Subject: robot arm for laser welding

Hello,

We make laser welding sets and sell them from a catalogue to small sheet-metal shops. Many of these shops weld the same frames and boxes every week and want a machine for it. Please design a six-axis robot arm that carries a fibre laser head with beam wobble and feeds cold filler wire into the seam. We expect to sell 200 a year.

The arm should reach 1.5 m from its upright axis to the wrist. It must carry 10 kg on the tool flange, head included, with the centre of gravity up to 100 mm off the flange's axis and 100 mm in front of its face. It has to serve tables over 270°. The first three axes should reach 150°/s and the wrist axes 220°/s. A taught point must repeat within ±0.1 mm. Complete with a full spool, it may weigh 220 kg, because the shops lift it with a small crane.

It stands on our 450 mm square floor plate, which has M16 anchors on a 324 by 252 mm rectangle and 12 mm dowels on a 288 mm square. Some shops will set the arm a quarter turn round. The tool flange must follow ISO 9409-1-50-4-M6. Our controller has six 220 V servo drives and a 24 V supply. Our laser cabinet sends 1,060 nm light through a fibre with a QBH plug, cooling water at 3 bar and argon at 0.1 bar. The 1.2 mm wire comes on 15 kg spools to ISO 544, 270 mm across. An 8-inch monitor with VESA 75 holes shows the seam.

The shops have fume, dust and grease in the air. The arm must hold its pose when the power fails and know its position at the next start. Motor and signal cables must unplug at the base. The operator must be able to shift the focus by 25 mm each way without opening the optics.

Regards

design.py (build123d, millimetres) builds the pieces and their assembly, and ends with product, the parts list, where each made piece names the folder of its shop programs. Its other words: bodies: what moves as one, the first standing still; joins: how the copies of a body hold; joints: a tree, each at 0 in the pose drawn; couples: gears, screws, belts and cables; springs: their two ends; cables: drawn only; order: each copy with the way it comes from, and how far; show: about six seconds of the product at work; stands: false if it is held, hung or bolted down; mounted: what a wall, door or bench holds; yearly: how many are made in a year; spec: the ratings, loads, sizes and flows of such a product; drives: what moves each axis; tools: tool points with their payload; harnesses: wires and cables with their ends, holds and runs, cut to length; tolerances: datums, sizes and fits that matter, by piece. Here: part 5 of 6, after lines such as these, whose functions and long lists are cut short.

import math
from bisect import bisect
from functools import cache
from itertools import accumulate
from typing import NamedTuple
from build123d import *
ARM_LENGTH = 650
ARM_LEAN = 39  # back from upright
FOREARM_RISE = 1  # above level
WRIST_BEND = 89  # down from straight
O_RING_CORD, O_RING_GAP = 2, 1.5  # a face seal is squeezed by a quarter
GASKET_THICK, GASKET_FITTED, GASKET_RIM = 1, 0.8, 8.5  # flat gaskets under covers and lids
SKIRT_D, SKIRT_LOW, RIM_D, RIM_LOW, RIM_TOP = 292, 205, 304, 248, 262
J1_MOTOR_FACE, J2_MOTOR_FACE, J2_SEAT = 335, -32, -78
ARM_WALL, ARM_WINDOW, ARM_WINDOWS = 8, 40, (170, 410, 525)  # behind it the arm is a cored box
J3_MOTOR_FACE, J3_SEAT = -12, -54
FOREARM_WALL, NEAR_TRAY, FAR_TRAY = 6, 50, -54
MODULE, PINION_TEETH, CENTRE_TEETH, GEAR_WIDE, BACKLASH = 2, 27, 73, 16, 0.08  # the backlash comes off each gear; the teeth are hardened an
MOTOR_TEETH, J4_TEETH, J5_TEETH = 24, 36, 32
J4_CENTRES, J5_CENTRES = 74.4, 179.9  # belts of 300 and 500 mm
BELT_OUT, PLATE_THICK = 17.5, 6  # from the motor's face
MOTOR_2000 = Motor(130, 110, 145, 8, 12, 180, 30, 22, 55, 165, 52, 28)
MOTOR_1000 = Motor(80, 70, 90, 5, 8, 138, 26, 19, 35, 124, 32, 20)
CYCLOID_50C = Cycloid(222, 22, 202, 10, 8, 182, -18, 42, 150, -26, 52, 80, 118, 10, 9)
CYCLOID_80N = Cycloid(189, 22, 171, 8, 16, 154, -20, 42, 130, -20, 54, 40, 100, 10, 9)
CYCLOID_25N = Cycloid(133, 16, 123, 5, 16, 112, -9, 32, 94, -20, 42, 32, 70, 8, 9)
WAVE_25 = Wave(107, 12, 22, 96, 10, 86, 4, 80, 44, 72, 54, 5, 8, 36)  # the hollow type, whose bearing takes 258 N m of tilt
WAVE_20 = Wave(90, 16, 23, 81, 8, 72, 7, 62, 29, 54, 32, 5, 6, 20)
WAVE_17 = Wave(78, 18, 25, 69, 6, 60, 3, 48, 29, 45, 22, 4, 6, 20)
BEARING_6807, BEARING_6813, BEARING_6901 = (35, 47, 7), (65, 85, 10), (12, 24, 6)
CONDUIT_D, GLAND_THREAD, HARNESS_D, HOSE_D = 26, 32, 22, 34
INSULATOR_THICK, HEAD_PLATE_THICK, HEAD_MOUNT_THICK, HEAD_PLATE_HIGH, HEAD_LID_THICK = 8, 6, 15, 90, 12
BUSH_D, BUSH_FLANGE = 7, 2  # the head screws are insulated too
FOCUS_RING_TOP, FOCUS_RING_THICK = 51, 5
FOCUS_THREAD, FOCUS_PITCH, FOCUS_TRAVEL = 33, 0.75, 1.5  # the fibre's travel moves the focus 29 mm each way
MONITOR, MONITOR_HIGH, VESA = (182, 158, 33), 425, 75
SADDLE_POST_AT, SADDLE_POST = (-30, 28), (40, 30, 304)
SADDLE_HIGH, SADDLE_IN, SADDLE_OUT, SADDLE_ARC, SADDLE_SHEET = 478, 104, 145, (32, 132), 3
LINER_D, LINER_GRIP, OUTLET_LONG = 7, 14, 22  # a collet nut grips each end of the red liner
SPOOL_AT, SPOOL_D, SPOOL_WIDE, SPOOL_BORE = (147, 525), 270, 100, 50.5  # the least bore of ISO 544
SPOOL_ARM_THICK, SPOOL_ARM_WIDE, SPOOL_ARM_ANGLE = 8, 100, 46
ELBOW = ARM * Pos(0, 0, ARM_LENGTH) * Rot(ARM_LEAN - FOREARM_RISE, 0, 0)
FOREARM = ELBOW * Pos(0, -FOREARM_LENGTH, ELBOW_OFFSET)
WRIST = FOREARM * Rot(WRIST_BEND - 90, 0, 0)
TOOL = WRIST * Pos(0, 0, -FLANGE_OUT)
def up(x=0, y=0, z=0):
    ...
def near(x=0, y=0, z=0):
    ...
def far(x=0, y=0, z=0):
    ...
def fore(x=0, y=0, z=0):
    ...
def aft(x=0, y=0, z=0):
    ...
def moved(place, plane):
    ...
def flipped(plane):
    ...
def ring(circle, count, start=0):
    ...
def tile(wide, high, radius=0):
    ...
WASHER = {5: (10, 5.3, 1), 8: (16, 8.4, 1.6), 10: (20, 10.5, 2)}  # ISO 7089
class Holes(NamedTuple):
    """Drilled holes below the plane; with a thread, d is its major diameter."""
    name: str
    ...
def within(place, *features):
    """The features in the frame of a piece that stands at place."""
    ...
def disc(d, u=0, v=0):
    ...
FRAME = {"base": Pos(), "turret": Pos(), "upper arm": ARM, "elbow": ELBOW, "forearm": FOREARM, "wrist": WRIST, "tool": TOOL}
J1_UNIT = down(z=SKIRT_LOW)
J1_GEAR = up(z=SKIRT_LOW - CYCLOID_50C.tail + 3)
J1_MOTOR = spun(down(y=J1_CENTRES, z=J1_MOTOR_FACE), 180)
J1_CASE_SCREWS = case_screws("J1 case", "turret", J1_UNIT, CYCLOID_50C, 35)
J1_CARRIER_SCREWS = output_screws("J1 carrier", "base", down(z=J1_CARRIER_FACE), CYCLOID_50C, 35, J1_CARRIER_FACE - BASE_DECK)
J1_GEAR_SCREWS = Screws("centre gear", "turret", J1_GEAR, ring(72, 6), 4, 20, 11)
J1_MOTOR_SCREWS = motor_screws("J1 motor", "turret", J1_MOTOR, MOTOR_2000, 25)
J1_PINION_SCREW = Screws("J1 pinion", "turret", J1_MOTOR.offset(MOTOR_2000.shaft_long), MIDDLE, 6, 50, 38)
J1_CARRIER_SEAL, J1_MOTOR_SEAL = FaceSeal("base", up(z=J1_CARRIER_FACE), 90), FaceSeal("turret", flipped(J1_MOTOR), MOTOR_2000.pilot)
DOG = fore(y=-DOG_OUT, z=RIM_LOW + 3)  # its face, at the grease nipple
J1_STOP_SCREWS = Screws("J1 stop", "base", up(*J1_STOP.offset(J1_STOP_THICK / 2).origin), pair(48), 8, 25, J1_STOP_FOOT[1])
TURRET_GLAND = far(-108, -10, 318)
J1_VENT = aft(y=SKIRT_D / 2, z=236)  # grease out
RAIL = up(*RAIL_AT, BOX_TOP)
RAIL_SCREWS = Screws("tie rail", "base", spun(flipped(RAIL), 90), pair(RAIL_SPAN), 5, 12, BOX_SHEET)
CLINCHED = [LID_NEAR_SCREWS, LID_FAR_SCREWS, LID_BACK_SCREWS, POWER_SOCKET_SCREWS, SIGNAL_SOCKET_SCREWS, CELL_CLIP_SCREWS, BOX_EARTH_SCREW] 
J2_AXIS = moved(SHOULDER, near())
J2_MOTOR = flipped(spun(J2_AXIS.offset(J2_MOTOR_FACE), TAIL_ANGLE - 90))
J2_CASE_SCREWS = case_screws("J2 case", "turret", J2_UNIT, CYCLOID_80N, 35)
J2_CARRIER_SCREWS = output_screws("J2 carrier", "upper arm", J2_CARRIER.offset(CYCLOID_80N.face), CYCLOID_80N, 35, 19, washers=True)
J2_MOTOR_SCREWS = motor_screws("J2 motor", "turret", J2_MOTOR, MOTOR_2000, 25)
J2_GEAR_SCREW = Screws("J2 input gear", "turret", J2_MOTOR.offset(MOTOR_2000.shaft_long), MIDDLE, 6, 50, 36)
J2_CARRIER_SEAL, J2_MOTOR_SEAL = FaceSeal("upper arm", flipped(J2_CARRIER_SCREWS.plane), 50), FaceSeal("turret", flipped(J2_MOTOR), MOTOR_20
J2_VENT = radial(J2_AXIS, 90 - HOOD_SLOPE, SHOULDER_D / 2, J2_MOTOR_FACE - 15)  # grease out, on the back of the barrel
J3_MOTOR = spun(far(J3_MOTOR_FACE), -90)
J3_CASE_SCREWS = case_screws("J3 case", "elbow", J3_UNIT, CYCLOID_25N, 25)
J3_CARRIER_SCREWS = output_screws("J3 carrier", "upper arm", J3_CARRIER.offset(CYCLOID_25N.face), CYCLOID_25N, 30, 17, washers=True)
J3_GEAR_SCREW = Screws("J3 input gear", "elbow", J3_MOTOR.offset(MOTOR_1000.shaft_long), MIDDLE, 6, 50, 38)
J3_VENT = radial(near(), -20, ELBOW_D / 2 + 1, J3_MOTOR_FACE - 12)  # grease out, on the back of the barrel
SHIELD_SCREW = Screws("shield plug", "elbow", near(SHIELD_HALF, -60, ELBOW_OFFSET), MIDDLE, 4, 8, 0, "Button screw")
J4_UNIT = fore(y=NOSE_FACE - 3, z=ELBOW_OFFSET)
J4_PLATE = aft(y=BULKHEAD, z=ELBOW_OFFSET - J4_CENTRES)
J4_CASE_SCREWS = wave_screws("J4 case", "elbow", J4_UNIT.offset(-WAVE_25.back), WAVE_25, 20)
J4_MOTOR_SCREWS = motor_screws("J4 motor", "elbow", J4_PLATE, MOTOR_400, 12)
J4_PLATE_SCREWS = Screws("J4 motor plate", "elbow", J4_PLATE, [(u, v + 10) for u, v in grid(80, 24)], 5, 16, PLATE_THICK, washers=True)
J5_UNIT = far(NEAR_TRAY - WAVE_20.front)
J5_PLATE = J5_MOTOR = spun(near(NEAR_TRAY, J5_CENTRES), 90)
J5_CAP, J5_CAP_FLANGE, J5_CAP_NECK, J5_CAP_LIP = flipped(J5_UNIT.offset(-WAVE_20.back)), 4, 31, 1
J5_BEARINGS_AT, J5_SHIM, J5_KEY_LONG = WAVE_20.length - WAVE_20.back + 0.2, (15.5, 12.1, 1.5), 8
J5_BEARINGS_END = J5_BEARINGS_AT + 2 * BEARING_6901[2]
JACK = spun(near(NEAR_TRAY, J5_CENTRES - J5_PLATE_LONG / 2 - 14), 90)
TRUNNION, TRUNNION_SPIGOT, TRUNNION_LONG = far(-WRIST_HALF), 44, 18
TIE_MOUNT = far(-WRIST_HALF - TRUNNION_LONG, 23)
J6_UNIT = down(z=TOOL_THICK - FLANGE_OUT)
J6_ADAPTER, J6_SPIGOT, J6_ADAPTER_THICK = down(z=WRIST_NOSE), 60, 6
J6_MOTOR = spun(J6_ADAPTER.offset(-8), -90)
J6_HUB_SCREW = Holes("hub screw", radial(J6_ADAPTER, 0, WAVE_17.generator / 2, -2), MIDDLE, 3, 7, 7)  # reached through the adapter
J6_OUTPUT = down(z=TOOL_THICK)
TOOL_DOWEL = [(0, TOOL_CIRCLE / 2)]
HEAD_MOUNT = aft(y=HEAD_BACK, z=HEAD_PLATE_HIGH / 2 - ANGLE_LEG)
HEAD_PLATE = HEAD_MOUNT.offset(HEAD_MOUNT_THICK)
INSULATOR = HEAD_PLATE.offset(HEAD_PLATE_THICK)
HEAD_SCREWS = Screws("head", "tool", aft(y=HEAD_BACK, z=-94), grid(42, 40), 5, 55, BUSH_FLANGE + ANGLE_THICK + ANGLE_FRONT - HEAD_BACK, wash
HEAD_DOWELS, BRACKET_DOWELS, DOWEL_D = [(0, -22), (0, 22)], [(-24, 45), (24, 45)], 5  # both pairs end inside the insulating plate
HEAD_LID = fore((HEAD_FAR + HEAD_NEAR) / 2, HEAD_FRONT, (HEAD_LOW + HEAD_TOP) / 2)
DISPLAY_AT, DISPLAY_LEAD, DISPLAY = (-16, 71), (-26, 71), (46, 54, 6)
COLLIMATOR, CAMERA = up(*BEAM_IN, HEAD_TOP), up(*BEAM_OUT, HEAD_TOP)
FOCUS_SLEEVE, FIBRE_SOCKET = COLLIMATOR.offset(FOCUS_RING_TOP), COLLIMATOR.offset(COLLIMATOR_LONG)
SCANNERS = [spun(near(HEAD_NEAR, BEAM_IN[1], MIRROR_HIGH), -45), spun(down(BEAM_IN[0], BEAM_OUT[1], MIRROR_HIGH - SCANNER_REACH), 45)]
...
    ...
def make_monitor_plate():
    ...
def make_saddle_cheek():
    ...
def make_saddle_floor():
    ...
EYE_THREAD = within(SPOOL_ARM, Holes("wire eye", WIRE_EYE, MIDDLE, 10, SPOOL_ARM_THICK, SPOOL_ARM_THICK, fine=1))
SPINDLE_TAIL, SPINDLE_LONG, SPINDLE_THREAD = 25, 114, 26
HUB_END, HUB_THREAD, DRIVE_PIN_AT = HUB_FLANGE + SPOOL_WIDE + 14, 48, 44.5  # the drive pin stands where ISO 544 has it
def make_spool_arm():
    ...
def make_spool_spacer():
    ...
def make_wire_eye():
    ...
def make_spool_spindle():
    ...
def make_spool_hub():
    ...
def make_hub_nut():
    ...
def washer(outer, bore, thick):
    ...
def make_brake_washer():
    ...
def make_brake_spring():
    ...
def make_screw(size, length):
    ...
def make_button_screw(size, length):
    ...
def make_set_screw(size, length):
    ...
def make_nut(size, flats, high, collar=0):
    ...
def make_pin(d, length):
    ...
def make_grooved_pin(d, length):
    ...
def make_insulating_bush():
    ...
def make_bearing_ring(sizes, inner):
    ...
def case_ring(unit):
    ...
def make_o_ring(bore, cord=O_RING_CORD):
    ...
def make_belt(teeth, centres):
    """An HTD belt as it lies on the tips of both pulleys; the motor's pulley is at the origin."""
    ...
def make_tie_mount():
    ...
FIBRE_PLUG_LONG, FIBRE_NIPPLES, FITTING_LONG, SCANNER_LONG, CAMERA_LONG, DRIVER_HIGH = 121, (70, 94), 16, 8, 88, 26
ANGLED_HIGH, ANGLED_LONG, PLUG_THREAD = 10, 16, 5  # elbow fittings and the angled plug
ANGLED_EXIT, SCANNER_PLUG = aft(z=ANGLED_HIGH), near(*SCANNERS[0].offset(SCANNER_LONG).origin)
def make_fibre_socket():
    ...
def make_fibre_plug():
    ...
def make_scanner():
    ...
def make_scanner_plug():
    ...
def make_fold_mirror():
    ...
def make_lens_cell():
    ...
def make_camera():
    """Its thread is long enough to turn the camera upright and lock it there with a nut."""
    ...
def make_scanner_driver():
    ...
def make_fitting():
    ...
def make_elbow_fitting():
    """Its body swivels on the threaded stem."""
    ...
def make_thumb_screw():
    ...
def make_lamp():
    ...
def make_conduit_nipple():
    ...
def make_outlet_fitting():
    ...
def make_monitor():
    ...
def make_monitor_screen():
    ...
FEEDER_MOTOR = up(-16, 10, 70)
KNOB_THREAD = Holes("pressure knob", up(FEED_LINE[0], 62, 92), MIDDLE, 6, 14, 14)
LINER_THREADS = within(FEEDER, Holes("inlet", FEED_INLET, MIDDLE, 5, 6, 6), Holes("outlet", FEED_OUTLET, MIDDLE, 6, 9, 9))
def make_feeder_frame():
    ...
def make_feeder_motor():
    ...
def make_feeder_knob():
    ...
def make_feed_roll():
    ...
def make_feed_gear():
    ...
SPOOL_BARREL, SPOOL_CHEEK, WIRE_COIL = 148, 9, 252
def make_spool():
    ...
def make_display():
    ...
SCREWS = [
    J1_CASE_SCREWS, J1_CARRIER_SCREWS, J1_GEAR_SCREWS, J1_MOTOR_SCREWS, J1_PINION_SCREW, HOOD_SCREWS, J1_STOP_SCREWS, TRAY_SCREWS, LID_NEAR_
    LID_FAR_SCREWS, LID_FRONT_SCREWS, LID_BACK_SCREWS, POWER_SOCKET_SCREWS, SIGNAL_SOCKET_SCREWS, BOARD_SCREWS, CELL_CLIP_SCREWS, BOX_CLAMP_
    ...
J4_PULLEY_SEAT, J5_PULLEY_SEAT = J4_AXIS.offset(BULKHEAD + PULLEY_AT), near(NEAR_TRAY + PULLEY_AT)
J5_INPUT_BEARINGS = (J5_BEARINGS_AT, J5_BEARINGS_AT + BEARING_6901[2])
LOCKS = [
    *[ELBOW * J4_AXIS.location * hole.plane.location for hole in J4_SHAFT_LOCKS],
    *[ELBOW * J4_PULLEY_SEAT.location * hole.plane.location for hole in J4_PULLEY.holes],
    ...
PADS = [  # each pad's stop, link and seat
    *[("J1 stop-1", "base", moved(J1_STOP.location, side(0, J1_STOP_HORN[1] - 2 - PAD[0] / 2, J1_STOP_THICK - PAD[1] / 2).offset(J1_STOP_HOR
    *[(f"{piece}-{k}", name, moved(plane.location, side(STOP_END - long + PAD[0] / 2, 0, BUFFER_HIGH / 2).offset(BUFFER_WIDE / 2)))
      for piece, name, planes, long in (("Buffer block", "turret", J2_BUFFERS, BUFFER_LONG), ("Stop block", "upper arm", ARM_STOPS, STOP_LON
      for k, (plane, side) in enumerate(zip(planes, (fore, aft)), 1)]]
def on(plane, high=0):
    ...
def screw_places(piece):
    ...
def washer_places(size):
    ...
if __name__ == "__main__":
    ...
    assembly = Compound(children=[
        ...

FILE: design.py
        FOREARM * on(J5_CAP) * make_j5_bearing_cap(),  # J5 bearing cap-1
        *[FOREARM * on(J5_CAP, high) * make_bearing_ring(BEARING_6901, True) for high in J5_INPUT_BEARINGS],  # J5 input bearing inner
        *[FOREARM * on(J5_CAP, high) * make_bearing_ring(BEARING_6901, False) for high in J5_INPUT_BEARINGS],  # J5 input bearing outer
        FOREARM * on(J5_CAP, J5_BEARINGS_END) * washer(*J5_SHIM),  # J5 shim-1
        FOREARM * on(J5_KEY) * make_j5_key(),  # J5 key-1
        WRIST * on(J5_UNIT) * make_j5_pilot(),  # J5 pilot-1
        FOREARM * on(J5_PULLEY_SEAT) * make_j5_pulley(),  # J5 pulley-1
        FOREARM * on(J5_PLATE, BELT_OUT) * make_belt(J5_TEETH, J5_CENTRES),  # J5 belt-1
        FOREARM * on(JACK) * make_jack_block(),  # Jack block-1
        FOREARM * on(JACK) * on(JACK_THREAD.plane, -1.5) * make_set_screw(4, 20),  # Jack screw-1
        FOREARM * on(near(FAR_TRAY)) * make_bearing_ring(BEARING_6813, True),  # J5 bearing inner-1
        FOREARM * on(near(FAR_TRAY)) * make_bearing_ring(BEARING_6813, False),  # J5 bearing outer-1
        WRIST * on(TRUNNION) * make_trunnion(),  # Trunnion-1
        WRIST * on(TIE_MOUNT) * make_tie_mount(),  # Tie mount-1
        WRIST * make_wrist(),  # Wrist-1
        WRIST * on(J6_ADAPTER) * make_j6_adapter(),  # J6 adapter-1
        TOOL * on(J6_OUTPUT) * make_tool_flange(),  # Tool flange-1
        TOOL * Pos(*TOOL_DOWEL[0], -9.5) * make_pin(6, 16),  # Tool dowel-1
        TOOL * make_tool_pilot(),  # Tool pilot-1
        TOOL * make_head_bracket(),  # Head bracket-1
        TOOL * on(INSULATOR) * make_insulating_plate(),  # Insulating plate-1
        *[TOOL * on(HEAD_SCREWS.plane, HEAD_SCREWS.grip - BUSH_FLANGE) * Pos(*spot) * make_insulating_bush() for spot in HEAD_SCREWS.spots],  # Insulating bush
        TOOL * on(HEAD_PLATE) * make_head_plate(),  # Head plate-1
        TOOL * on(HEAD_MOUNT) * make_head_mount(),  # Head mount-1
        *[TOOL * on(HEAD_SCREWS.plane, -9) * Pos(*spot) * make_pin(DOWEL_D, 35) for spot in HEAD_DOWELS],  # Head dowel
        *[TOOL * on(HEAD_SCREWS.plane, HEAD_MOUNT_THICK + HEAD_PLATE_THICK + 3) * Pos(*spot) * make_pin(DOWEL_D, 16) for spot in BRACKET_DOWELS],  # Bracket dowel
        TOOL * make_head_body(),  # Head body-1
        TOOL * on(HEAD_LID) * make_head_lid(),  # Head lid-1
        TOOL * on(SIDE_COVER) * make_side_cover(),  # Side cover-1
        TOOL * on(CHAMBER_MOUTH, GASKET_FITTED - GASKET_THICK) * make_head_gasket(),  # Head gasket-1
        TOOL * on(HEAD_LID, HEAD_LID_THICK - DISPLAY[2]) * Pos(*DISPLAY_AT) * make_display(),  # Head display-1
        TOOL * on(HEAD_LID, HEAD_LID_THICK - 1) * Pos(*DISPLAY_AT) * plate(tile(DISPLAY[0] - 8, DISPLAY[1] - 8), 1),  # Head screen-1
        *[TOOL * on(plane) * make_scanner() for plane in SCANNERS],  # Scanner
        TOOL * on(SCANNER_PLUG) * make_scanner_plug(),  # Scanner plug-1
        TOOL * on(FOLD_MIRROR) * make_fold_mirror(),  # Fold mirror-1
        TOOL * on(MIRROR_SEAT) * make_mirror_holder(),  # Mirror holder-1
        *[TOOL * on(MIRROR_SEAT, -5) * Pos(*spot) * make_pin(DOWEL_D, 10) for spot in MIRROR_DOWELS],  # Mirror dowel
        TOOL * on(DRIVER) * make_scanner_driver(),  # Scanner driver-1
        TOOL * on(CAMERA) * make_camera(),  # Camera-1
        TOOL * on(CAMERA) * make_nut(16, 24, 8),  # Camera nut-1
        TOOL * on(COLLIMATOR) * make_collimator_tube(),  # Collimator tube-1
        TOOL * on(COLLIMATOR, LENS_SEAT) * make_lens_cell(),  # Collimating lens-1
        TOOL * on(FOCUS_SLEEVE) * make_focus_ring(),  # Focus ring-1
        TOOL * on(FOCUS_SLEEVE) * make_focus_sleeve(),  # Focus sleeve-1
        *[TOOL * on(FOCUS_SLEEVE) * on(hole.plane) * make_set_screw(3, 4) for hole in SLEEVE_LOCKS],  # Sleeve screw
        TOOL * on(FOCUS, O_RING_GAP / 2) * make_o_ring(LENS_RING),  # Lens O-ring-1
        TOOL * on(FIBRE_SOCKET) * make_fibre_socket(),  # Fibre socket-1
        TOOL * on(FIBRE_SOCKET) * make_fibre_plug(),  # Fibre plug-1
        TOOL * on(GAS_PORT) * make_fitting(),  # Hose fitting-1
        TOOL * on(MANIFOLD) * make_water_manifold(),  # Water manifold-1
        *[TOOL * on(MANIFOLD, WATER_RING_GAP / 2) * Pos(*spot) * make_o_ring(*WATER_RING) for spot in WATER_WAYS],  # Water O-ring
        *[TOOL * on(plane) * make_elbow_fitting() for plane in WATER_PORTS],  # Elbow fitting
        TOOL * on(WATER_PLUG, -0.5) * make_set_screw(5, 5),  # Water plug-1
        TOOL * on(FOCUS) * make_focus_block(),  # Focus block-1
        TOOL * on(FOCUS, O_RING_GAP) * make_pin(LENS_D, LENS_THICK),  # Focusing lens-1
        TOOL * on(DRAWER) * make_window_drawer(),  # Window drawer-1
        TOOL * on(DRAWER) * on(DRAWER_TOP, -WINDOW_SEAT) * plate(disc(WINDOW[0]), WINDOW[1]),  # Protective window-1
        TOOL * on(DRAWER) * on(DRAWER_TOP, WINDOW[1] + WINDOW_GAP / 2 - WINDOW_SEAT) * make_o_ring(*WINDOW_RING),  # Window O-ring-1
        TOOL * on(DRAWER) * on(DRAWER_TOP, WINDOW[1] + WINDOW_GAP - WINDOW_SEAT) * make_window_retainer(),  # Window retainer-1
        TOOL * on(DRAWER_SCREW.plane, DRAWER_LIP) * make_thumb_screw(),  # Thumb screw-1
        TOOL * on(BARREL) * make_barrel_flange(),  # Barrel flange-1
        TOOL * on(BARREL, BARREL_FLANGE_THICK) * make_nozzle_barrel(),  # Nozzle barrel-1
        TOOL * on(NOZZLE) * make_nozzle(),  # Nozzle-1
        TOOL * on(WIRE_CLAMP) * make_wire_clamp(),  # Wire clamp-1
        TOOL * on(LAMP) * make_lamp(),  # Seam lamp-1
        TOOL * on(WIRE_ROD) * make_wire_rod(),  # Wire rod-1
        TOOL * on(KNUCKLE) * make_wire_knuckle(),  # Wire knuckle-1
        TOOL * on(WIRE_LINK) * make_wire_link(),  # Wire link-1
        TOOL * on(SWIVEL) * make_swivel_block(),  # Swivel block-1
        TOOL * on(WIRE_GUIDE) * make_wire_guide(),  # Wire guide-1
        TOOL * on(GUIDE_SEAT) * make_nut(6, 10, GUIDE_NUT),  # Guide nut-1
        TOOL * on(WIRE_TIP) * make_wire_tip(),  # Wire tip-1
        TOOL * on(NIPPLE) * make_conduit_nipple(),  # Conduit nipple-1
        ELBOW * on(DECK) * make_deck(),  # Deck-1
        ELBOW * on(MONITOR_FOOT) * make_monitor_post(),  # Monitor post-1
        ELBOW * on(VESA_PLATE) * make_monitor_plate(),  # Monitor plate-1
        ELBOW * on(VESA_PLATE, VESA_THICK) * make_monitor(),  # Monitor-1
        ELBOW * on(VESA_PLATE, VESA_THICK + MONITOR[2] - 3) * make_monitor_screen(),  # Monitor screen-1
        ELBOW * on(SADDLE_FOOT) * make_saddle_post(),  # Saddle post-1
        *[ELBOW * on(SADDLE, out) * make_saddle_cheek() for out in (SADDLE_POST[0] / 2, -SADDLE_POST[0] / 2 - SADDLE_SHEET)],  # Saddle cheek
        ELBOW * on(SADDLE, -SADDLE_POST[0] / 2) * make_saddle_floor(),  # Saddle floor-1
        ELBOW * on(FEEDER) * make_feeder_frame(),  # Feeder frame-1
        ELBOW * on(FEEDER) * on(FEEDER_MOTOR) * make_feeder_motor(),  # Feeder motor-1
        ELBOW * on(FEEDER) * on(KNOB_THREAD.plane) * make_feeder_knob(),  # Feeder knob-1
        ELBOW * on(FEED_GEAR) * make_feed_gear(),  # Feed gear-1
        *[ELBOW * on(plane) * make_feed_roll() for plane in FEED_ROLL_PLANES],  # Feed roll
        on(SPOOL_ARM) * make_spool_arm(),  # Spool arm-1
        on(WIRE_EYE) * make_wire_eye(),  # Wire eye-1
        *[place * make_fitting() for place in (on(LINER_START), ELBOW * on(FEED_INLET))],  # Liner fitting
        ELBOW * on(FEED_OUTLET) * make_outlet_fitting(),  # Outlet fitting-1
        on(SPOOL_ARM_SCREWS.plane) * make_spool_spacer(),  # Spool spacer-1
        on(SPINDLE) * make_spool_spindle(),  # Spool spindle-1
        on(flipped(SPINDLE), SPOOL_ARM_THICK) * make_nut(12, 18, 10.8, 3.6),  # Spindle nut-1
        on(HUB) * make_spool_hub(),  # Spool hub-1
        on(HUB) * Pos(0, DRIVE_PIN_AT) * make_grooved_pin(8, 20),  # Drive pin-1
        on(HUB, HUB_BEARING) * make_brake_washer(),  # Brake washer-1
        on(BRAKE_SEAT) * make_brake_spring(),  # Brake spring-1
        on(BRAKE_SEAT, SPRING_FITTED) * washer(20, 10.5, 2),  # Spring washer-1
        on(BRAKE_SEAT, SPRING_FITTED + 2) * make_nut(10, 16, 8.4, 3),  # Brake nut-1
        on(SPOOL) * make_spool(),  # Spool-1
        on(SPOOL, SPOOL_CHEEK) * washer(WIRE_COIL, SPOOL_BARREL, SPOOL_WIDE - 2 * SPOOL_CHEEK),  # Wire coil-1
        on(SPOOL, SPOOL_WIDE) * make_hub_nut(),  # Hub nut-1
        *[place * make_button_screw(4, 8) for place in screw_places("Button screw M4x8")],  # Button screw M4x8
        *[place * make_button_screw(4, 10) for place in screw_places("Button screw M4x10")],  # Button screw M4x10
        *[place * make_button_screw(10, 40) for place in screw_places("Button screw M10x40")],  # Button screw M10x40
        *[place * make_screw(3, 8) for place in screw_places("Screw M3x8")],  # Screw M3x8
        *[place * make_screw(3, 10) for place in screw_places("Screw M3x10")],  # Screw M3x10
        *[place * make_screw(3, 16) for place in screw_places("Screw M3x16")],  # Screw M3x16
        *[place * make_screw(3, 45) for place in screw_places("Screw M3x45")],  # Screw M3x45
        *[place * make_screw(4, 6) for place in screw_places("Screw M4x6")],  # Screw M4x6
        *[place * make_screw(4, 10) for place in screw_places("Screw M4x10")],  # Screw M4x10
        *[place * make_screw(4, 12) for place in screw_places("Screw M4x12")],  # Screw M4x12
        *[place * make_screw(4, 16) for place in screw_places("Screw M4x16")],  # Screw M4x16
        *[place * make_screw(4, 20) for place in screw_places("Screw M4x20")],  # Screw M4x20
        *[place * make_screw(4, 25) for place in screw_places("Screw M4x25")],  # Screw M4x25
        *[place * make_screw(5, 12) for place in screw_places("Screw M5x12")],  # Screw M5x12
        *[place * make_screw(5, 16) for place in screw_places("Screw M5x16")],  # Screw M5x16
        *[place * make_screw(5, 25) for place in screw_places("Screw M5x25")],  # Screw M5x25
        *[place * make_screw(5, 55) for place in screw_places("Screw M5x55")],  # Screw M5x55
        *[place * make_screw(6, 12) for place in screw_places("Screw M6x12")],  # Screw M6x12
        *[place * make_screw(6, 16) for place in screw_places("Screw M6x16")],  # Screw M6x16
        *[place * make_screw(6, 25) for place in screw_places("Screw M6x25")],  # Screw M6x25
        *[place * make_screw(6, 45) for place in screw_places("Screw M6x45")],  # Screw M6x45
        *[place * make_screw(6, 50) for place in screw_places("Screw M6x50")],  # Screw M6x50
        *[place * make_screw(6, 80) for place in screw_places("Screw M6x80")],  # Screw M6x80
        *[place * make_screw(8, 25) for place in screw_places("Screw M8x25")],  # Screw M8x25
        *[place * make_screw(8, 30) for place in screw_places("Screw M8x30")],  # Screw M8x30
        *[place * make_screw(8, 35) for place in screw_places("Screw M8x35")],  # Screw M8x35
        *[place * make_screw(10, 35) for place in screw_places("Screw M10x35")],  # Screw M10x35
        *[place * washer(*WASHER[5]) for place in washer_places(5)],  # Washer M5
        *[place * washer(*WASHER[8]) for place in washer_places(8)],  # Washer M8
        *[place * washer(*WASHER[10]) for place in washer_places(10)],  # Washer M10
    ])


# ---------------------------------------------------------------- The pieces

RED, BLACK, COVER_BLACK = "#c4182c paint", "#1a1c20 paint", "#1b1e22 plastic"
ALUMINIUM, CAST_ALUMINIUM, MILD_STEEL, GEAR_STEEL = "aluminium 6061-T6", "aluminium A356", "mild steel S235", "alloy steel 42CrMo4"
SERVOS = {axis: f"AC servo motor 220 V {rating} with 24 V brake and 17-bit absolute encoder" for axis, rating in {
    1: "2 kW 9.55 N m", 2: "2 kW 9.55 N m", 3: "1 kW 3.18 N m", 4: "400 W 1.27 N m", 5: "200 W 0.64 N m", 6: "100 W 0.32 N m"}.items()}
REDUCERS = {1: "hollow cycloidal reducer 50C 32.54:1", 2: "cycloidal reducer 80N 101:1", 3: "cycloidal reducer 25N 107.66:1",
            4: "hollow strain wave reducer size 25 50:1", 5: "strain wave reducer size 20 50:1", 6: "strain wave reducer size 17 50:1"}
POWER_CONNECTOR, SIGNAL_CONNECTOR = "modular heavy-duty connector 24B, 250 V: 8 pins of 40 A, 16 of 16 A, 12 of 10 A", "M23 flange socket, 17 pins"
FIBRE_CONNECTOR, TOUCH_DISPLAY, SCREEN = "QBH fibre connector with bend limiter and locking socket", "touch display 2.4 inch 5 V", "monitor 8 inch 12 V 6 W, VESA 75"
WIRE_FEEDER, FILLER_WIRE = "DC gear motor 24 V 50 W with worm gearbox and four wire feed rolls", "coppered welding wire 1.2 mm, 15 kg on a 270 mm spool"


def made(folder, material, finish, **more):
    return {"folder": folder, "material": material, "finish": finish, **more}


def bought(name, finish, grams, **more):
    return {"bought": name, "finish": finish, "grams": grams, **more}


def xyz(vector):
    return [round(v, 3) for v in vector]


def thread(d, pitch, start, end, male=False):
    return {"male": male, "d": d, "pitch": pitch, "from": [0, 0, start], "to": [0, 0, end]}


def tapped(features):
    return [{"male": False, "d": f.d, "pitch": f.pitch, "from": xyz(f.plane.from_local_coords(spot)), "to": xyz(f.plane.from_local_coords((*spot, -f.thread)))}
            for f in features if isinstance(f, Holes) and f.thread for spot in f.spots]

def carrier_threads(unit):
    return tapped([Holes("threads", up(z=unit.face), ring(unit.out_circle, unit.out_count), unit.out_screw, 20, 20)])


def output_threads(unit):
    return tapped([Holes("threads", up(), ring(unit.out_circle, unit.out_count), unit.out_screw, 10, 10)])


def guide_threads():
    path = guide_path()
    return [{"male": True, "d": 6, "pitch": 1, "from": xyz(path @ end + (path % end) * way), "to": xyz(path @ end)} for end, way in ((0, GUIDE_THREADS[0]), (1, -GUIDE_THREADS[1]))]


def o_ring(bore, cord=O_RING_CORD):
    return {"bought": f"ORING {bore}x{cord}"}


PIECES = {
    "Base": made("base", "cast iron", BLACK, threads=tapped(BASE_CUTS)),
    "Anchor stud": {"bought": "ROD M16x50"},
    "Anchor washer": {"bought": "ISO7089 M16"},
    "Anchor nut": {"bought": "ISO4032 M16"},
    "Box tray": made("box_tray", "steel DC01", BLACK),
    "Box lid": made("box_lid", "steel DC01", BLACK),
    "J1 stop": made("j1_stop", "steel C45", "blackened steel"),
    "Stop pad": made("stop_pad", "TPU", "black rubber"),
    "Box gasket": made("box_gasket", "foam", "black rubber"),
    "Corner gasket": made("corner_gasket", "foam", "black rubber"),
    **{f"{name} gasket": made(f"{name.lower()}_gasket", "rubber NBR", "black rubber") for name in ("Lid", "Hood", "Shoulder", "Elbow", "Back", "Wrist")},
    "Tie rail": bought("bow handle 76 mm, M5", "black paint", 25, material=ALUMINIUM, threads=tapped(within(RAIL, RAIL_SCREWS.tapped(12)))),
    "Standoff": {"bought": "STANDOFF M3x10"},
    "Clinch nut M3": {"bought": "CLINCH M3"},
    "Clinch nut M4": {"bought": "CLINCH M4"},
    "Earth nut": {"bought": "ISO10511 M4"},
    "Encoder board": made("encoder_board", "FR4", "green plastic"),
    "Cell clip": bought("nylon twin clip for C cells", "black plastic", 12, material="PA6"),
    "Backup cell": bought("lithium cell ER26500 3.6 V with leads", "blue plastic", 52),
    "Power socket": bought(POWER_CONNECTOR, "aluminium", 160),
    "Power insert": bought(POWER_CONNECTOR, "grey plastic", 70),
    "Signal socket": bought(SIGNAL_CONNECTOR, "chrome", 35),
    "Signal insert": bought(SIGNAL_CONNECTOR, "black plastic", 10),
    "J1 guard tube": made("j1_guard_tube", "steel C45", "steel"),
    "J1 carrier": bought(REDUCERS[1], "steel", 7400, threads=carrier_threads(CYCLOID_50C)),
    "J1 case": bought(REDUCERS[1], "blackened steel", 6200),
    "J1 input": bought(REDUCERS[1], "steel", 1000, threads=tapped(within(J1_UNIT, J1_GEAR_SCREWS.tapped(12)))),
    "J1 O-ring": o_ring(case_ring(CYCLOID_50C)),
    "Base O-ring": o_ring(J1_CARRIER_SEAL.bore),
    "Arm O-ring": o_ring(J2_CARRIER_SEAL.bore),
    "Turret motor O-ring": o_ring(MOTOR_2000.pilot),
    "Elbow motor O-ring": o_ring(MOTOR_1000.pilot),
    "J1 centre gear": made("j1_centre_gear", GEAR_STEEL, "steel"),
    "Turret": made("turret", "ductile iron", RED, threads=tapped(TURRET_CUTS)),
    "Lip seal": bought("radial shaft seal 50x65x8", "black rubber", 18, material="rubber NBR"),
    "Grease nipple": bought("grease nipple DIN 71412 A M8", "zinc steel", 4, threads=[thread(8, 1.25, 0, -5.5, True)]),
    "J1 motor": bought(SERVOS[1], "black paint", 6900),
    "J1 rotor": bought(SERVOS[1], "steel", 1700, threads=[thread(6, 1, MOTOR_2000.shaft_long, MOTOR_2000.shaft_long - 17)]),
    "J2 motor": bought(SERVOS[2], "black paint", 6900),
    "J2 rotor": bought(SERVOS[2], "steel", 1700, threads=[thread(6, 1, MOTOR_2000.shaft_long, MOTOR_2000.shaft_long - 17)]),
    "J3 motor": bought(SERVOS[3], "black paint", 2700),
    "J3 rotor": bought(SERVOS[3], "steel", 600, threads=[thread(6, 1, MOTOR_1000.shaft_long, MOTOR_1000.shaft_long - 17)]),
    "J4 motor": bought(SERVOS[4], "black paint", 1350),
    "J4 rotor": bought(SERVOS[4], "steel", 300),
    "J5 motor": bought(SERVOS[5], "black paint", 1000),
    "J5 rotor": bought(SERVOS[5], "steel", 220),
    "J6 motor": bought(SERVOS[6], "black paint", 520),
    "J6 rotor": bought(SERVOS[6], "steel", 90),
    "J1 pinion": made("j1_pinion", GEAR_STEEL, "steel"),
    "J2 case": bought(REDUCERS[2], "blackened steel", 4200),
    "J2 carrier": bought(REDUCERS[2], "steel", 4700, threads=carrier_threads(CYCLOID_80N)),
    "J2 input gear": bought(REDUCERS[2], "steel", 450),
    "J2 O-ring": o_ring(case_ring(CYCLOID_80N)),
    "J3 case": bought(REDUCERS[3], "blackened steel", 1600),
    "J3 carrier": bought(REDUCERS[3], "steel", 2000, threads=carrier_threads(CYCLOID_25N)),
    "J3 input gear": bought(REDUCERS[3], "steel", 240),
    "J3 O-ring": o_ring(case_ring(CYCLOID_25N)),
    "Motor hood": made("motor_hood", "ABS", COVER_BLACK),
    "Shoulder cover": made("shoulder_cover", "ABS", COVER_BLACK),
    "Upper arm": made("upper_arm", CAST_ALUMINIUM, RED, threads=tapped(ARM_CUTS)),
    "Core plug": bought(f"rubber blanking plug for a {ARM_WINDOW} mm hole", "black rubber", 6, material="rubber EPDM"),
    "Buffer block": made("buffer_block", "steel C45", "blackened steel"),
    "Stop block": made("stop_block", "steel C45", "blackened steel"),
    "Stop dowel": {"bought": "ISO2338 8x20"},
    "Grease plug": {"bought": "ISO4026 M8x8"},
    "Conduit gland": bought(f"conduit fitting M{GLAND_THREAD}x1.5", "black plastic", 28, material="PA6", threads=[thread(GLAND_THREAD, 1.5, 0, -11, True)]),
    "Conduit clamp": bought(f"conduit clip {CONDUIT_D} mm with latching lid", "black plastic", 10, material="PA6"),
    "Harness clamp": bought(f"conduit clip {HARNESS_D} mm with latching lid", "black plastic", 8, material="PA6"),
    "Hose clamp": bought(f"conduit clip {HOSE_D} mm with latching lid", "black plastic", 14, material="PA6"),
    "Clamp spacer": bought("spacer sleeve 18x6.6x30", "aluminium", 18),
    "Long spacer": bought("spacer sleeve 18x6.6x60", "aluminium", 36),
    "Clamp nut": {"bought": "ISO7040 M6"},
    "Elbow": made("elbow", CAST_ALUMINIUM, RED, threads=tapped(ELBOW_CUTS)),
    "Elbow cover": made("elbow_cover", "ABS", COVER_BLACK),
    "Back cover": made("back_cover", "ABS", COVER_BLACK),
    "J4 case": bought(REDUCERS[4], "blackened steel", 850),
    "J4 output": bought(REDUCERS[4], "steel", 330, threads=output_threads(WAVE_25)),
    "J4 wave generator": bought(REDUCERS[4], "steel", 260),
    "J5 case": bought(REDUCERS[5], "blackened steel", 500),
    "J5 output": bought(REDUCERS[5], "steel", 270, threads=output_threads(WAVE_20)),
    "J5 wave generator": bought(REDUCERS[5], "steel", 150),
    "J6 case": bought(REDUCERS[6], "blackened steel", 390),
    "J6 output": bought(REDUCERS[6], "steel", 200, threads=output_threads(WAVE_17)),
    "J6 wave generator": bought(REDUCERS[6], "steel", 60, threads=tapped(within(J6_UNIT, J6_HUB_SCREW))),
    "Hub screw": {"bought": "ISO4026 M3x6"},
    "J4 drive shaft": made("j4_drive_shaft", "aluminium 7075-T6", "aluminium"),
    "J4 key": bought("low parallel key DIN 6885-3 5x3x14", "steel", 1.5, material="steel C45"),
    "J4 bearing inner": bought("sealed ball bearing 6807 35x47x7, clearance C3", "steel", 11),  # both rings are pressed, here and on the J5 input
    "J4 bearing outer": bought("sealed ball bearing 6807 35x47x7, clearance C3", "steel", 18),
    "J4 pulley": made("j4_pulley", ALUMINIUM, "aluminium"),
    "J4 motor plate": made("j4_motor_plate", MILD_STEEL, "zinc steel"),
    "Motor pulley": made("motor_pulley", ALUMINIUM, "aluminium"),
    "Pulley ring": made("pulley_ring", ALUMINIUM, "aluminium"),
    "J4 belt": bought("toothed belt HTD 300-5M-10", "black rubber", 12, material="rubber CR"),
    "Set screw": {"bought": "ISO4026 M4x6"},
    "J4 output disc": made("j4_output_disc", "steel C45", "blackened steel"),
    "J4 guard tube": made("j4_guard_tube", ALUMINIUM, "aluminium"),
    "Forearm": made("forearm", CAST_ALUMINIUM, RED, threads=tapped(FOREARM_CUTS)),
    "Wrist cover": made("wrist_cover", "ABS", "#7f878f plastic"),
    "J5 motor plate": made("j5_motor_plate", MILD_STEEL, "zinc steel"),
    "J5 bearing cap": made("j5_bearing_cap", "steel C45", "blackened steel"),
    "J5 input bearing inner": bought("sealed ball bearing 6901 12x24x6, clearance C3", "steel", 4),
    "J5 input bearing outer": bought("sealed ball bearing 6901 12x24x6, clearance C3", "steel", 7),
    "J5 shim": bought("bearing spacer ring 12x15.5x1.5", "steel", 0.9, material="steel C45"),
    "J5 key": bought("parallel key DIN 6885 A 4x4x8", "steel", 0.9, material="steel C45"),
    "J5 pilot": made("j5_pilot", "steel C45", "steel"),
    "J5 pulley": made("j5_pulley", ALUMINIUM, "aluminium"),
    "J5 belt": bought("toothed belt HTD 500-5M-10", "black rubber", 19, material="rubber CR"),
    "Jack block": made("jack_block", "steel C45", "blackened steel"),
    "Jack screw": {"bought": "ISO4026 M4x20"},
    "J5 bearing inner": bought("sealed ball bearing 6813 65x85x10", "steel", 48),
    "J5 bearing outer": bought("sealed ball bearing 6813 65x85x10", "steel", 80),
    "Trunnion": made("trunnion", "steel C45", "steel"),
    "Tie mount": bought("screw-on cable tie mount M3", "black plastic", 0.6, material="PA6"),
    "Wrist": made("wrist", CAST_ALUMINIUM, RED, threads=tapped(WRIST_CUTS)),
    "J6 adapter": made("j6_adapter", "steel C45", "blackened steel"),
    "Tool flange": made("tool_flange", "steel C45", "blackened steel"),
    "Tool dowel": {"bought": "ISO2338 6x16"},
    "Tool pilot": made("tool_pilot", "steel C45", "steel"),
    "Head bracket": made("head_bracket", ALUMINIUM, "aluminium"),
    "Insulating plate": made("insulating_plate", "phenolic laminate", "black plastic"),
    "Insulating bush": bought("insulating shoulder bush for M5, 10 long", "black plastic", 0.5, material="PPS-GF40"),
    "Head plate": made("head_plate", ALUMINIUM, "aluminium"),
    "Head mount": made("head_mount", ALUMINIUM, "black anodised aluminium"),
    "Head dowel": {"bought": "ISO2338 5x35"},
    "Bracket dowel": {"bought": "ISO2338 5x16"},
    "Head body": made("head_body", ALUMINIUM, "aluminium", threads=tapped(HEAD_CUTS)),
    "Head lid": made("head_lid", ALUMINIUM, "aluminium"),
    "Side cover": made("side_cover", "aluminium 5052-H32", "aluminium"),
    "Head gasket": made("head_gasket", "rubber EPDM", "black rubber"),
    "Head display": bought(TOUCH_DISPLAY, "black plastic", 18),
    "Head screen": bought(TOUCH_DISPLAY, "#8cc4f5 plastic", 5),
    "Scanner": bought("galvanometer scanner 15 V with mirror", "#23409a paint", 45, threads=[thread(8, 1, SCANNER_LONG, SCANNER_LONG - PLUG_THREAD - 1)]),
    "Scanner plug": bought("angled M8 plug, 6 pins, metal shell", "chrome", 14, threads=[thread(8, 1, 0, -PLUG_THREAD, True)]),
    "Fold mirror": bought("dichroic mirror 1060 nm 22x23x2", "chrome", 2.5),
    "Mirror holder": made("mirror_holder", ALUMINIUM, "aluminium"),
    "Mirror dowel": {"bought": "ISO2338 5x10"},
    "Scanner driver": bought("two-axis scanner driver 15 V 3 A", "aluminium", 90),
    "Camera": bought("seam camera 12 V 2 W with lens", "black paint", 130, threads=[thread(16, 1, THREAD_LONG, -THREAD_LONG, True)]),
    "Camera nut": {"bought": "ISO4035 M16x1"},
    "Collimator tube": made("collimator_tube", ALUMINIUM, "aluminium", threads=[thread(24, 1, -2, -THREAD_LONG, True), thread(CELL_THREAD, 1, LENS_SEAT, LENS_SEAT - THREAD_LONG - 1),
                                                                                thread(FOCUS_THREAD, FOCUS_PITCH, RING_STOP + 2, RING_THREAD_END, True)]),
    "Focus ring": made("focus_ring", ALUMINIUM, "black anodised aluminium", threads=[thread(FOCUS_THREAD, FOCUS_PITCH, -FOCUS_RING_THICK, 0)]),
    "Focus sleeve": made("focus_sleeve", ALUMINIUM, "aluminium", threads=[thread(27, 1, SLEEVE_LONG, SLEEVE_LONG - THREAD_LONG), *tapped(SLEEVE_LOCKS)]),
    "Sleeve screw": {"bought": "ISO4026 M3x4"},
    "Collimating lens": bought("fused silica collimating lens cell f 50", "clear", 35, threads=[thread(CELL_THREAD, 1, 0, 1 - THREAD_LONG, True)]),
    "Lens O-ring": o_ring(LENS_RING),
    "Fibre socket": bought(FIBRE_CONNECTOR, "stainless steel", 150, threads=[thread(27, 1, 0, -THREAD_LONG, True)]),
    "Fibre plug": bought(FIBRE_CONNECTOR, "chrome", 280),
    "Hose fitting": bought("push-in fitting M5 for 6 mm hose", "#23409a plastic", 5, threads=[thread(5, 0.8, 0, -4, True)]),
    "Water manifold": made("water_manifold", ALUMINIUM, "#23409a anodised aluminium", threads=tapped(MANIFOLD_CUTS)),
    "Water O-ring": o_ring(*WATER_RING),
    "Elbow fitting": bought("nickel-plated push-in swivel elbow M5 for 6 mm hose", "chrome", 11, threads=[thread(5, 0.8, 0, -4, True)]),
    "Water plug": bought("stainless screw plug M5x5, precoated with thread sealant", "stainless steel", 0.6, material="stainless steel 316", threads=[thread(5, 0.8, 0, -5, True)]),
    "Focus block": made("focus_block", ALUMINIUM, "aluminium"),
    "Focusing lens": bought("fused silica focusing lens 25.4 f 220", "clear", 6, material="glass"),
    "Window drawer": made("window_drawer", ALUMINIUM, "aluminium"),
    "Protective window": bought("fused silica protective window 20x2", "clear", 2, material="glass"),
    "Window O-ring": o_ring(*WINDOW_RING),
    "Window retainer": made("window_retainer", "PTFE", "white plastic"),
    "Thumb screw": bought("knurled thumb screw M3x10", "stainless steel", 9, threads=[thread(3, 0.5, 0, -10, True)]),
    "Barrel flange": made("barrel_flange", ALUMINIUM, "aluminium", threads=[thread(24, 1, BARREL_FLANGE_THICK, 10), *tapped(BARREL_FLANGE_CUTS)]),
    "Nozzle barrel": made("nozzle_barrel", ALUMINIUM, "aluminium", threads=[thread(24, 1, -2, -THREAD_LONG, True), thread(16, 1, BARREL_TUBE_LONG, BARREL_TUBE_LONG - 12)]),
    "Nozzle": made("nozzle", "copper", "copper", threads=[thread(16, 1, -2, -THREAD_LONG, True)]),
    "Wire clamp": made("wire_clamp", ALUMINIUM, "aluminium"),
    "Seam lamp": bought("blue LED spot lamp 24 V 3 W on a lug", "stainless steel", 40),
    "Wire rod": made("wire_rod", ALUMINIUM, "aluminium"),
    "Wire knuckle": made("wire_knuckle", ALUMINIUM, "aluminium"),
    "Wire link": made("wire_link", ALUMINIUM, "aluminium"),
    "Swivel block": made("swivel_block", ALUMINIUM, "aluminium", threads=tapped(SWIVEL_CUTS)),
    "Guide nut": {"bought": "ISO4035 M6"},
    "Wire guide": made("wire_guide", "stainless steel 304", "stainless steel", threads=guide_threads()),
    "Wire tip": made("wire_tip", "copper", "copper", threads=[thread(6, 1, -2, -TIP_THREAD, True)]),
    "Conduit nipple": bought(f"wire conduit end fitting M6 with collet nut for {LINER_D} mm liner", "blackened steel", 18, threads=[thread(6, 1, -GUIDE_THREAD, 1)]),
    "Deck": made("deck", ALUMINIUM, "aluminium"),
    "Monitor post": made("monitor_post", ALUMINIUM, "aluminium"),
    "Monitor plate": made("monitor_plate", MILD_STEEL, BLACK),
    "Monitor": bought(SCREEN, "black plastic", 520, threads=tapped(within(VESA_PLATE.offset(VESA_THICK), VESA_SCREWS.tapped(8)))),
    "Monitor screen": bought(SCREEN, "#74899c plastic", 110),
    "Saddle post": made("saddle_post", ALUMINIUM, "aluminium"),
    "Saddle cheek": made("saddle_cheek", "aluminium 5052-H32", "white paint"),
    "Saddle floor": made("saddle_floor", "aluminium 5052-H32", "white paint"),
    "Feeder frame": bought(WIRE_FEEDER, "aluminium", 950, threads=tapped([*within(FEEDER, FEEDER_SCREWS.tapped(8)), KNOB_THREAD, *LINER_THREADS])),
    "Feeder motor": bought(WIRE_FEEDER, "black paint", 900),
    "Feeder knob": bought(WIRE_FEEDER, "black plastic", 25, threads=[thread(6, 1, 0, -10, True)]),
    "Feed gear": bought(WIRE_FEEDER, "blackened steel", 70),
    "Feed roll": bought(WIRE_FEEDER, "chrome", 70),
    "Spool arm": made("spool_arm", MILD_STEEL, BLACK, threads=tapped(EYE_THREAD)),
    "Spool spacer": made("spool_spacer", MILD_STEEL, BLACK),
    "Wire eye": made("wire_eye", "brass C360", "brass", threads=[thread(10, 1, -2, -EYE_TAIL, True), thread(5, 0.8, -EYE_TAIL, -3)]),
    "Liner fitting": bought("wire liner end fitting M5", "brass", 6, threads=[thread(5, 0.8, 0, -4, True)]),
    "Outlet fitting": bought(f"wire conduit fitting M6 with collet nut for {LINER_D} mm liner", "chrome", 16, threads=[thread(6, 1, 0, -7, True)]),
    "Spool spindle": made("spool_spindle", "steel C45", "zinc steel", threads=[thread(12, 1.75, -3.5, -SPINDLE_TAIL, True), thread(10, 1.5, SPINDLE_LONG - SPINDLE_THREAD, SPINDLE_LONG, True)]),
    "Spindle nut": {"bought": "ISO7040 M12"},
    "Spool hub": made("spool_hub", "acetal (POM)", "black plastic", threads=[thread(HUB_THREAD, 2, HUB_END - 17, HUB_END, True)]),
    "Drive pin": bought("grooved pin ISO 8745 8x20", "steel", 8),
    "Brake washer": made("brake_washer", "stainless steel 304", "stainless steel"),
    "Brake spring": made("brake_spring", "spring steel", "steel"),
    "Spring washer": {"bought": "ISO7089 M10"},
    "Brake nut": {"bought": "ISO7040 M10"},
    "Spool": bought(FILLER_WIRE, "black plastic", 650, material="PS"),
    "Wire coil": bought(FILLER_WIRE, "copper", 15000),
    "Hub nut": made("hub_nut", "acetal (POM)", "black plastic", threads=[thread(HUB_THREAD, 2, 0, 14)]),
    **{s.piece: {"bought": f"{'ISO4762' if s.kind == 'Screw' else 'ISO7380'} M{s.size}x{s.length}"} for s in SCREWS},
    **{f"Washer M{size}": {"bought": f"ISO7089 M{size}"} for size in WASHER},
}


# ---------------------------------------------------------------- Bodies, joints and drives


def one(*pieces):
    return [name if name[0] == "@" or name.rpartition("-")[2].isdigit() else f"{name}-1" for name in pieces]


def some(piece, first, last):
    return [f"{piece}-{k}" for k in range(first, last + 1)]


def copies(*groups):
    listed = [s for s in SCREWS for _ in s.spots]
    return [f"{s.piece}-{sum(t.piece == s.piece for t in listed[:k + 1])}" for k, s in enumerate(listed) if any(s is group for group in groups)]


def washers(*groups):
    listed = [s for s in SCREWS if s.washers for _ in s.spots]
    return [f"Washer M{s.size}-{sum(t.size == s.size for t in listed[:k + 1])}" for k, s in enumerate(listed) if any(s is group for group in groups)]


def clinch_nuts(*groups):
    listed = [s for s in CLINCHED for _ in s.spots]
    return [f"Clinch nut M{s.size}-{sum(t.size == s.size for t in listed[:k + 1])}" for k, s in enumerate(listed) if any(s is group for group in groups)]


def link(name, *pieces):
    spinning = (J1_GEAR_SCREWS, J1_PINION_SCREW, J2_GEAR_SCREW, J3_GEAR_SCREW)
    screws = [s for s in SCREWS if s.link == name and not any(s is t for t in spinning)]
    return one(*pieces) + copies(*screws) + washers(*screws)


def point(name, plane, *local):
    return xyz(moved(FRAME[name], plane).from_local_coords(local or (0, 0)))


def way(name, plane):
    return [round(v, 6) for v in moved(FRAME[name], plane).z_dir]


CORE_PLUGS = some("Core plug", 1, len(ARM_WINDOWS))
BODIES = {
    "base": ["Base-1"],
    "turret": link("turret", "Turret", "J1 case", "J1 O-ring", "Lip seal", "Grease nipple", "J1 motor", "J2 motor", "J2 case", "J2 O-ring", "Motor hood", "Shoulder cover",
                   "Buffer block-1", "Buffer block-2", "Spool spacer", "Conduit gland-1", "Hose clamp-1", "Spool arm", "Wire eye", "Spool spindle", "Spindle nut",
                   "Brake washer", "Brake spring", "Spring washer", "Brake nut", *some("Grease plug", 5, 6), *some("Turret motor O-ring", 1, 2),
                   *some("Stop pad", 3, 4), "Liner fitting-1", "Hood gasket", "Shoulder gasket", "Clamp spacer-3"),
    "upper arm": link("upper arm", "Upper arm", "J2 carrier", "J3 carrier", *some("Stop block", 1, 2), "Grease plug-2", "Grease plug-3", "Conduit clamp-1",
                      "Conduit clamp-2", "Hose clamp-2", *some("Arm O-ring", 1, 2), *some("Stop pad", 5, 6), *some("Stop dowel", 1, 2), *CORE_PLUGS),
    "elbow": link("elbow", "Elbow", "J3 case", "J3 O-ring", "J3 motor", "J4 case", "J4 bearing outer", "J4 motor", "J4 motor plate", "J4 belt", "Elbow cover", "Back cover",
                  "Conduit gland-2", "Hose clamp-3", "Deck", "Monitor post", "Monitor plate", "Monitor", "Monitor screen", "Saddle post", "Saddle cheek-1", "Saddle cheek-2",
                  "Saddle floor", "Feeder frame", "Feeder motor", "Feeder knob", "Grease plug-1", "Elbow motor O-ring", "Liner fitting-2",
                  "Outlet fitting", "Elbow gasket", "Back gasket", "Long spacer"),
    "forearm": link("forearm", "Forearm", "J4 output", "J4 output disc", "J4 guard tube", "J5 case", "J5 motor", "J5 motor plate", "J5 belt", "Jack block", "Jack screw",
                    "J5 bearing outer", "Wrist cover-1", "Wrist cover-2", *some("Wrist gasket", 1, 2), "J5 bearing cap", *some("J5 input bearing outer", 1, 2)),
    "wrist": link("wrist", "Wrist", "J5 output", "J5 pilot", "J5 bearing inner", "Trunnion", "J6 adapter", "J6 motor", "J6 case", "Grease plug-4", "Tie mount"),
    "tool": link("tool", "Tool flange", "J6 output", "Tool dowel", "Tool pilot", "Head bracket", "Insulating plate", "Head plate", "Head mount", "Head body", "Head lid", "Head display",
                 "Head screen", "Scanner-1", "Scanner-2", "Fold mirror", "Scanner driver", "Camera", "Collimator tube", "Collimating lens", "Fibre socket", "Fibre plug",
                 "Scanner plug", "Water manifold", *some("Water O-ring", 1, 2), *some("Elbow fitting", 1, 2), "Wire knuckle", "Wire link", "Guide nut",
                 "Hose fitting", "Water plug", "Focus block", "Focusing lens", "Window drawer", "Protective window", "Thumb screw", "Barrel flange",
                 "Nozzle barrel", "Nozzle", "Wire clamp", "Seam lamp", "Wire rod", "Swivel block", "Wire guide", "Wire tip", "Conduit nipple", "Clamp spacer-2", "Hose clamp-4",
                 "Head gasket", "Window O-ring", "Lens O-ring", *some("Insulating bush", 1, 4), "Window retainer", "Mirror holder",
                 "Camera nut", "Side cover", "Focus ring", "Focus sleeve", *some("Sleeve screw", 1, 2),
                 *some("Mirror dowel", 1, 2), *some("Head dowel", 1, 2), *some("Bracket dowel", 1, 2)) + some("Set screw", 11, 12),
    "J1 centre gear": one("J1 input", "J1 centre gear") + copies(J1_GEAR_SCREWS),
    "J1 rotor": one("J1 rotor", "J1 pinion") + copies(J1_PINION_SCREW),
    "J2 rotor": one("J2 rotor", "J2 input gear") + copies(J2_GEAR_SCREW),
    "J3 rotor": one("J3 rotor", "J3 input gear") + copies(J3_GEAR_SCREW),
    "J4 shaft": one("J4 wave generator", "J4 drive shaft", "J4 bearing inner", "J4 key", "J4 pulley") + some("Set screw", 1, 4),
    "J4 rotor": one("J4 rotor", "Motor pulley-1", "Pulley ring-1") + some("Set screw", 5, 6),
    "J5 shaft": one("J5 wave generator", "J5 pulley", "J5 shim", "J5 key") + some("J5 input bearing inner", 1, 2) + some("Set screw", 9, 10),
    "J5 rotor": one("J5 rotor", "Motor pulley-2", "Pulley ring-2") + some("Set screw", 7, 8),
    "J6 rotor": one("J6 rotor", "J6 wave generator", "Hub screw"),
    "spool": one("Spool hub", "Drive pin", "Spool", "Wire coil", "Hub nut"),
    "feed gear": ["Feed gear-1"],
    "front feed roll": ["Feed roll-1"],
    "rear feed roll": ["Feed roll-2"],
}


def hinge(name, carrier, plane, moves=None, **more):
    return {"name": name, "type": "hinge", "on": carrier, "moves": moves or name, "at": point(carrier, plane), "axis": way(carrier, plane), **more}


JOINTS = [
    hinge("J1", "base", up(z=SKIRT_LOW), "turret", range=[-165, 165]),
    hinge("J2", "turret", J2_AXIS.offset(J2_SEAT), "upper arm", range=[ARM_LEAN - 70, ARM_LEAN + 95]),
    hinge("J3", "upper arm", near(J3_SEAT, z=ARM_LENGTH), "elbow", range=[FOREARM_RISE - ARM_LEAN - 75, FOREARM_RISE - ARM_LEAN + 85]),
    hinge("J4", "elbow", J4_UNIT, "forearm", range=[-180, 180]),
    hinge("J5", "forearm", near(), "wrist", range=[-115 - WRIST_BEND, 115 - WRIST_BEND]),
    hinge("J6", "wrist", J6_UNIT, "tool", range=[-360, 360]),
    hinge("J1 centre gear", "turret", J1_GEAR),
    hinge("J1 rotor", "turret", flipped(J1_MOTOR)),
    hinge("J2 rotor", "turret", flipped(J2_MOTOR)),
    hinge("J3 rotor", "elbow", flipped(J3_MOTOR)),
    hinge("J4 shaft", "elbow", J4_UNIT),
    hinge("J4 rotor", "elbow", flipped(J4_PLATE)),
    hinge("J5 shaft", "forearm", J5_PULLEY_SEAT),
    hinge("J5 rotor", "forearm", J5_PLATE),
    hinge("J6 rotor", "wrist", J6_MOTOR),
    hinge("spool", "turret", SPOOL, holds_by=["Brake washer-1", "Spool hub-1"]),
    hinge("wire feed", "elbow", FEED_GEAR, "feed gear"),
    hinge("front feed roll", "elbow", FEED_ROLL_PLANES[0]),
    hinge("rear feed roll", "elbow", FEED_ROLL_PLANES[1]),
]


def geared(follows, drive, ratio, *between, **more):
    return {"follows": follows, "drive": drive, "ratio": ratio, "between": one(*between), **more}


COUPLES = [
    geared("J1 centre gear", "J1", 32.54, "J1 input", "J1 carrier", unit=True),
    geared("J1 rotor", "J1 centre gear", -CENTRE_TEETH / PINION_TEETH, "J1 pinion", "J1 centre gear"),
    geared("J2 rotor", "J2", 101, "J2 input gear", "J2 carrier", unit=True),
    geared("J3 rotor", "J3", -107.66, "J3 input gear", "J3 carrier", unit=True),
    geared("J4 shaft", "J4", -50, "J4 wave generator", "J4 output", unit=True),
    geared("J4 rotor", "J4 shaft", J4_TEETH / MOTOR_TEETH, "Motor pulley-1", "J4 pulley", belt="J4 belt-1"),
    geared("J5 shaft", "J5", -50, "J5 wave generator", "J5 output", unit=True),
    geared("J5 rotor", "J5 shaft", J5_TEETH / MOTOR_TEETH, "Motor pulley-2", "J5 pulley", belt="J5 belt-1"),
    geared("J6 rotor", "J6", -50, "J6 wave generator", "J6 output", unit=True),
    geared("front feed roll", "wire feed", -1.25, "Feed roll-1", "Feed gear", unit=True),
    geared("rear feed roll", "wire feed", -1.25, "Feed roll-2", "Feed gear", unit=True),
]

# Rated and peak torque at the joint (N m), and speed (degrees a second)
AXES = {"J1": (490, 1225, 190), "J2": (770, 1900, 173), "J3": (245, 612, 223), "J4": (51, 127, 250), "J5": (30, 73, 270), "J6": (11, 33, 336)}
DRIVES = [{"joint": axis, "by": one(f"{axis} motor", f"{axis} rotor"), "rated": rated, "peak": peak, "speed": speed, "brake": True} for axis, (rated, peak, speed) in AXES.items()]
DRIVES.append({"joint": "wire feed", "by": one("Feeder frame", "Feed gear"), "rated": 3, "peak": 6, "speed": 600})

JOINS = [[*one(a, b), how] for a, b, how in [
    ("J1 guard tube", "Base", "press"), ("Lip seal", "Turret", "press"), ("J4 guard tube", "J4 output disc", "press"),
    ("J4 bearing outer", "Elbow", "press"), ("J4 bearing inner", "J4 drive shaft", "press"),
    ("J5 bearing outer", "Forearm", "press"), ("J5 bearing inner", "Trunnion", "press"),
    *[(f"J5 input bearing {side}-{k}", seat, "press") for side, seat in (("outer", "J5 bearing cap"), ("inner", "J5 wave generator")) for k in (1, 2)],
    ("J5 pilot", "J5 output", "press"), *[(plug, "Upper arm", "press") for plug in CORE_PLUGS],
    ("Pulley ring-1", "Motor pulley-1", "press"), ("Pulley ring-2", "Motor pulley-2", "press"),
    ("Feeder motor", "Feeder frame", "press"),  # it comes on its gearbox, held by its own tie bolts
    ("Tool dowel", "Tool flange", "press"), ("Drive pin", "Spool hub", "press"),
    *[(dowel, seat, "press") for kind, seat in (("Stop", "Upper arm"), ("Mirror", "Head body"), ("Head", "Head body"), ("Bracket", "Head bracket")) for dowel in some(f"{kind} dowel", 1, 2)],
    *[(f"Stop pad-{k}", stop, "glue") for k, (stop, *_) in enumerate(PADS, 1)],
    *[(gasket, "Base", "glue") for gasket in some("Box gasket", 1, 2)],
    *[(gasket, "Box tray", "glue") for gasket in some("Corner gasket", 1, 2)], ("Lid gasket", "Box lid", "glue"),
    *[(fastener, "Box tray", "press") for fastener in some("Standoff", 1, 4) + clinch_nuts(*CLINCHED)],  # the sheet flows into their undercuts
    *[(cell, "Cell clip", "clamp") for cell in some("Backup cell", 1, 2)],
    ("Saddle cheek-2", "Saddle floor", "weld"), ("Wire clamp", "Nozzle barrel", "clamp"), ("Head display", "Head lid", "glue"), ("Fold mirror", "Mirror holder", "glue"),
]]

# ---------------------------------------------------------------- Order of assembly


def put(name, plane, travel, *pieces):
    return {"put": one(*pieces), "from": way(name, plane), "travel": travel}


def screw(screws):
    return {"put": copies(screws), "from": way(screws.link, screws.plane), "travel": screws.length + 10}


def on_washers(screws):
    return put(screws.link, screws.plane, screws.length + 10, *washers(screws)), screw(screws)


def clinch(screws):
    return put(screws.link, flipped(screws.plane), 10, *clinch_nuts(screws))


def lock(number):
    return {"put": [f"Set screw-{number}"], "from": way("base", Plane(LOCKS[number - 1])), "travel": 10}


def group(name, first, *steps):
    return {"group": name, "steps": [{"put": one(*first)}, *steps]}


def looped(piece):
    return {"put": one(piece), "in_place": "wound"}  # an endless belt is laid over its pulleys with the motor slid in


def motor_group(axis, *steps):
    return group(f"{axis} motor", [f"{axis} motor", f"{axis} rotor"], *steps)


ORDER = [
    {"put": ["Base-1"]},
    put("base", up(), 40, "J1 stop"), screw(J1_STOP_SCREWS), put("base", up(), 80, "J1 guard tube"), put("base", up(), 140, "Base O-ring"),
    group("J1 reducer", ["J1 case", "J1 carrier", "J1 input"], put("turret", up(), 40, "J1 O-ring"), put("turret", up(), 20, "J1 centre gear"), screw(J1_GEAR_SCREWS)),
    group("turret", ["Turret"], put("turret", J1_UNIT, 80, "Lip seal"), put("turret", J1_UNIT, 70, "@J1 reducer"), screw(J1_CASE_SCREWS),
          put("turret", DOG, 20, "Grease nipple"), put("turret", J1_VENT, 60, "Grease plug-5"), put("turret", TURRET_GLAND, 30, "Conduit gland-1")),
    put("turret", up(), 150, "@turret"), screw(J1_CARRIER_SCREWS),
    put("base", up(), 60, *some("Anchor stud", 1, 4)), put("base", up(), 40, *some("Anchor washer", 1, 4)), put("base", up(), 40, *some("Anchor nut", 1, 4)),
    motor_group("J1", put("turret", J1_MOTOR, 60, "J1 pinion"), screw(J1_PINION_SCREW), put("turret", J1_MOTOR, 110, "Turret motor O-ring-1")),
    put("turret", up(), 380, "@J1 motor"), screw(J1_MOTOR_SCREWS),

    group("J2 reducer", ["J2 case", "J2 carrier"], put("turret", near(), 30, "J2 O-ring")),
    put("turret", far(), 100, "@J2 reducer"), screw(J2_CASE_SCREWS),
    motor_group("J2", put("turret", J2_MOTOR, 60, "J2 input gear"), screw(J2_GEAR_SCREW), put("turret", J2_MOTOR, 110, "Turret motor O-ring-2")),

    put("turret", near(), 300, "@J2 motor"), screw(J2_MOTOR_SCREWS), put("turret", J2_VENT, 20, "Grease plug-6"),
    group("upper arm", ["Upper arm"], put("upper arm", near(), 60, *some("Arm O-ring", 1, 2)), put("upper arm", far(), 20, *CORE_PLUGS)),
    put("upper arm", far(), 80, "@upper arm"), *on_washers(J2_CARRIER_SCREWS),

    group("J3 reducer", ["J3 case", "J3 carrier"], put("elbow", near(), 30, "J3 O-ring")),
    motor_group("J3", put("elbow", J3_MOTOR, 40, "J3 input gear"), screw(J3_GEAR_SCREW), put("elbow", J3_MOTOR, 90, "Elbow motor O-ring")),
    group("J4 reducer", ["J4 case", "J4 output", "J4 wave generator"], put("elbow", aft(), 30, "J4 drive shaft"), lock(1), lock(2), put("elbow", far(), 10, "J4 key")),
    motor_group("J4", put("elbow", aft(), 40, "J4 motor plate"), screw(J4_MOTOR_SCREWS), put("elbow", aft(), 30, "Motor pulley-1"), put("elbow", aft(), 10, "Pulley ring-1"), lock(5), lock(6)),
    group("elbow", ["Elbow"], put("elbow", far(), 70, "@J3 reducer"), screw(J3_CASE_SCREWS), screw(SHIELD_SCREW),
          put("elbow", fore(), 240, "@J4 reducer"), screw(J4_CASE_SCREWS), put("elbow", aft(), 120, "J4 bearing outer", "J4 bearing inner"),
          put("elbow", aft(), 100, "J4 pulley"), lock(3), lock(4), put("elbow", aft(), 240, "@J4 motor"), looped("J4 belt"), *on_washers(J4_PLATE_SCREWS),
          put("elbow", far(), 30, "Conduit gland-2"), put("elbow", J3_VENT, 20, "Grease plug-1")),
    put("elbow", near(), 60, "@elbow"), *on_washers(J3_CARRIER_SCREWS), put("upper arm", far(), 80, "Grease plug-2", "Grease plug-3"),
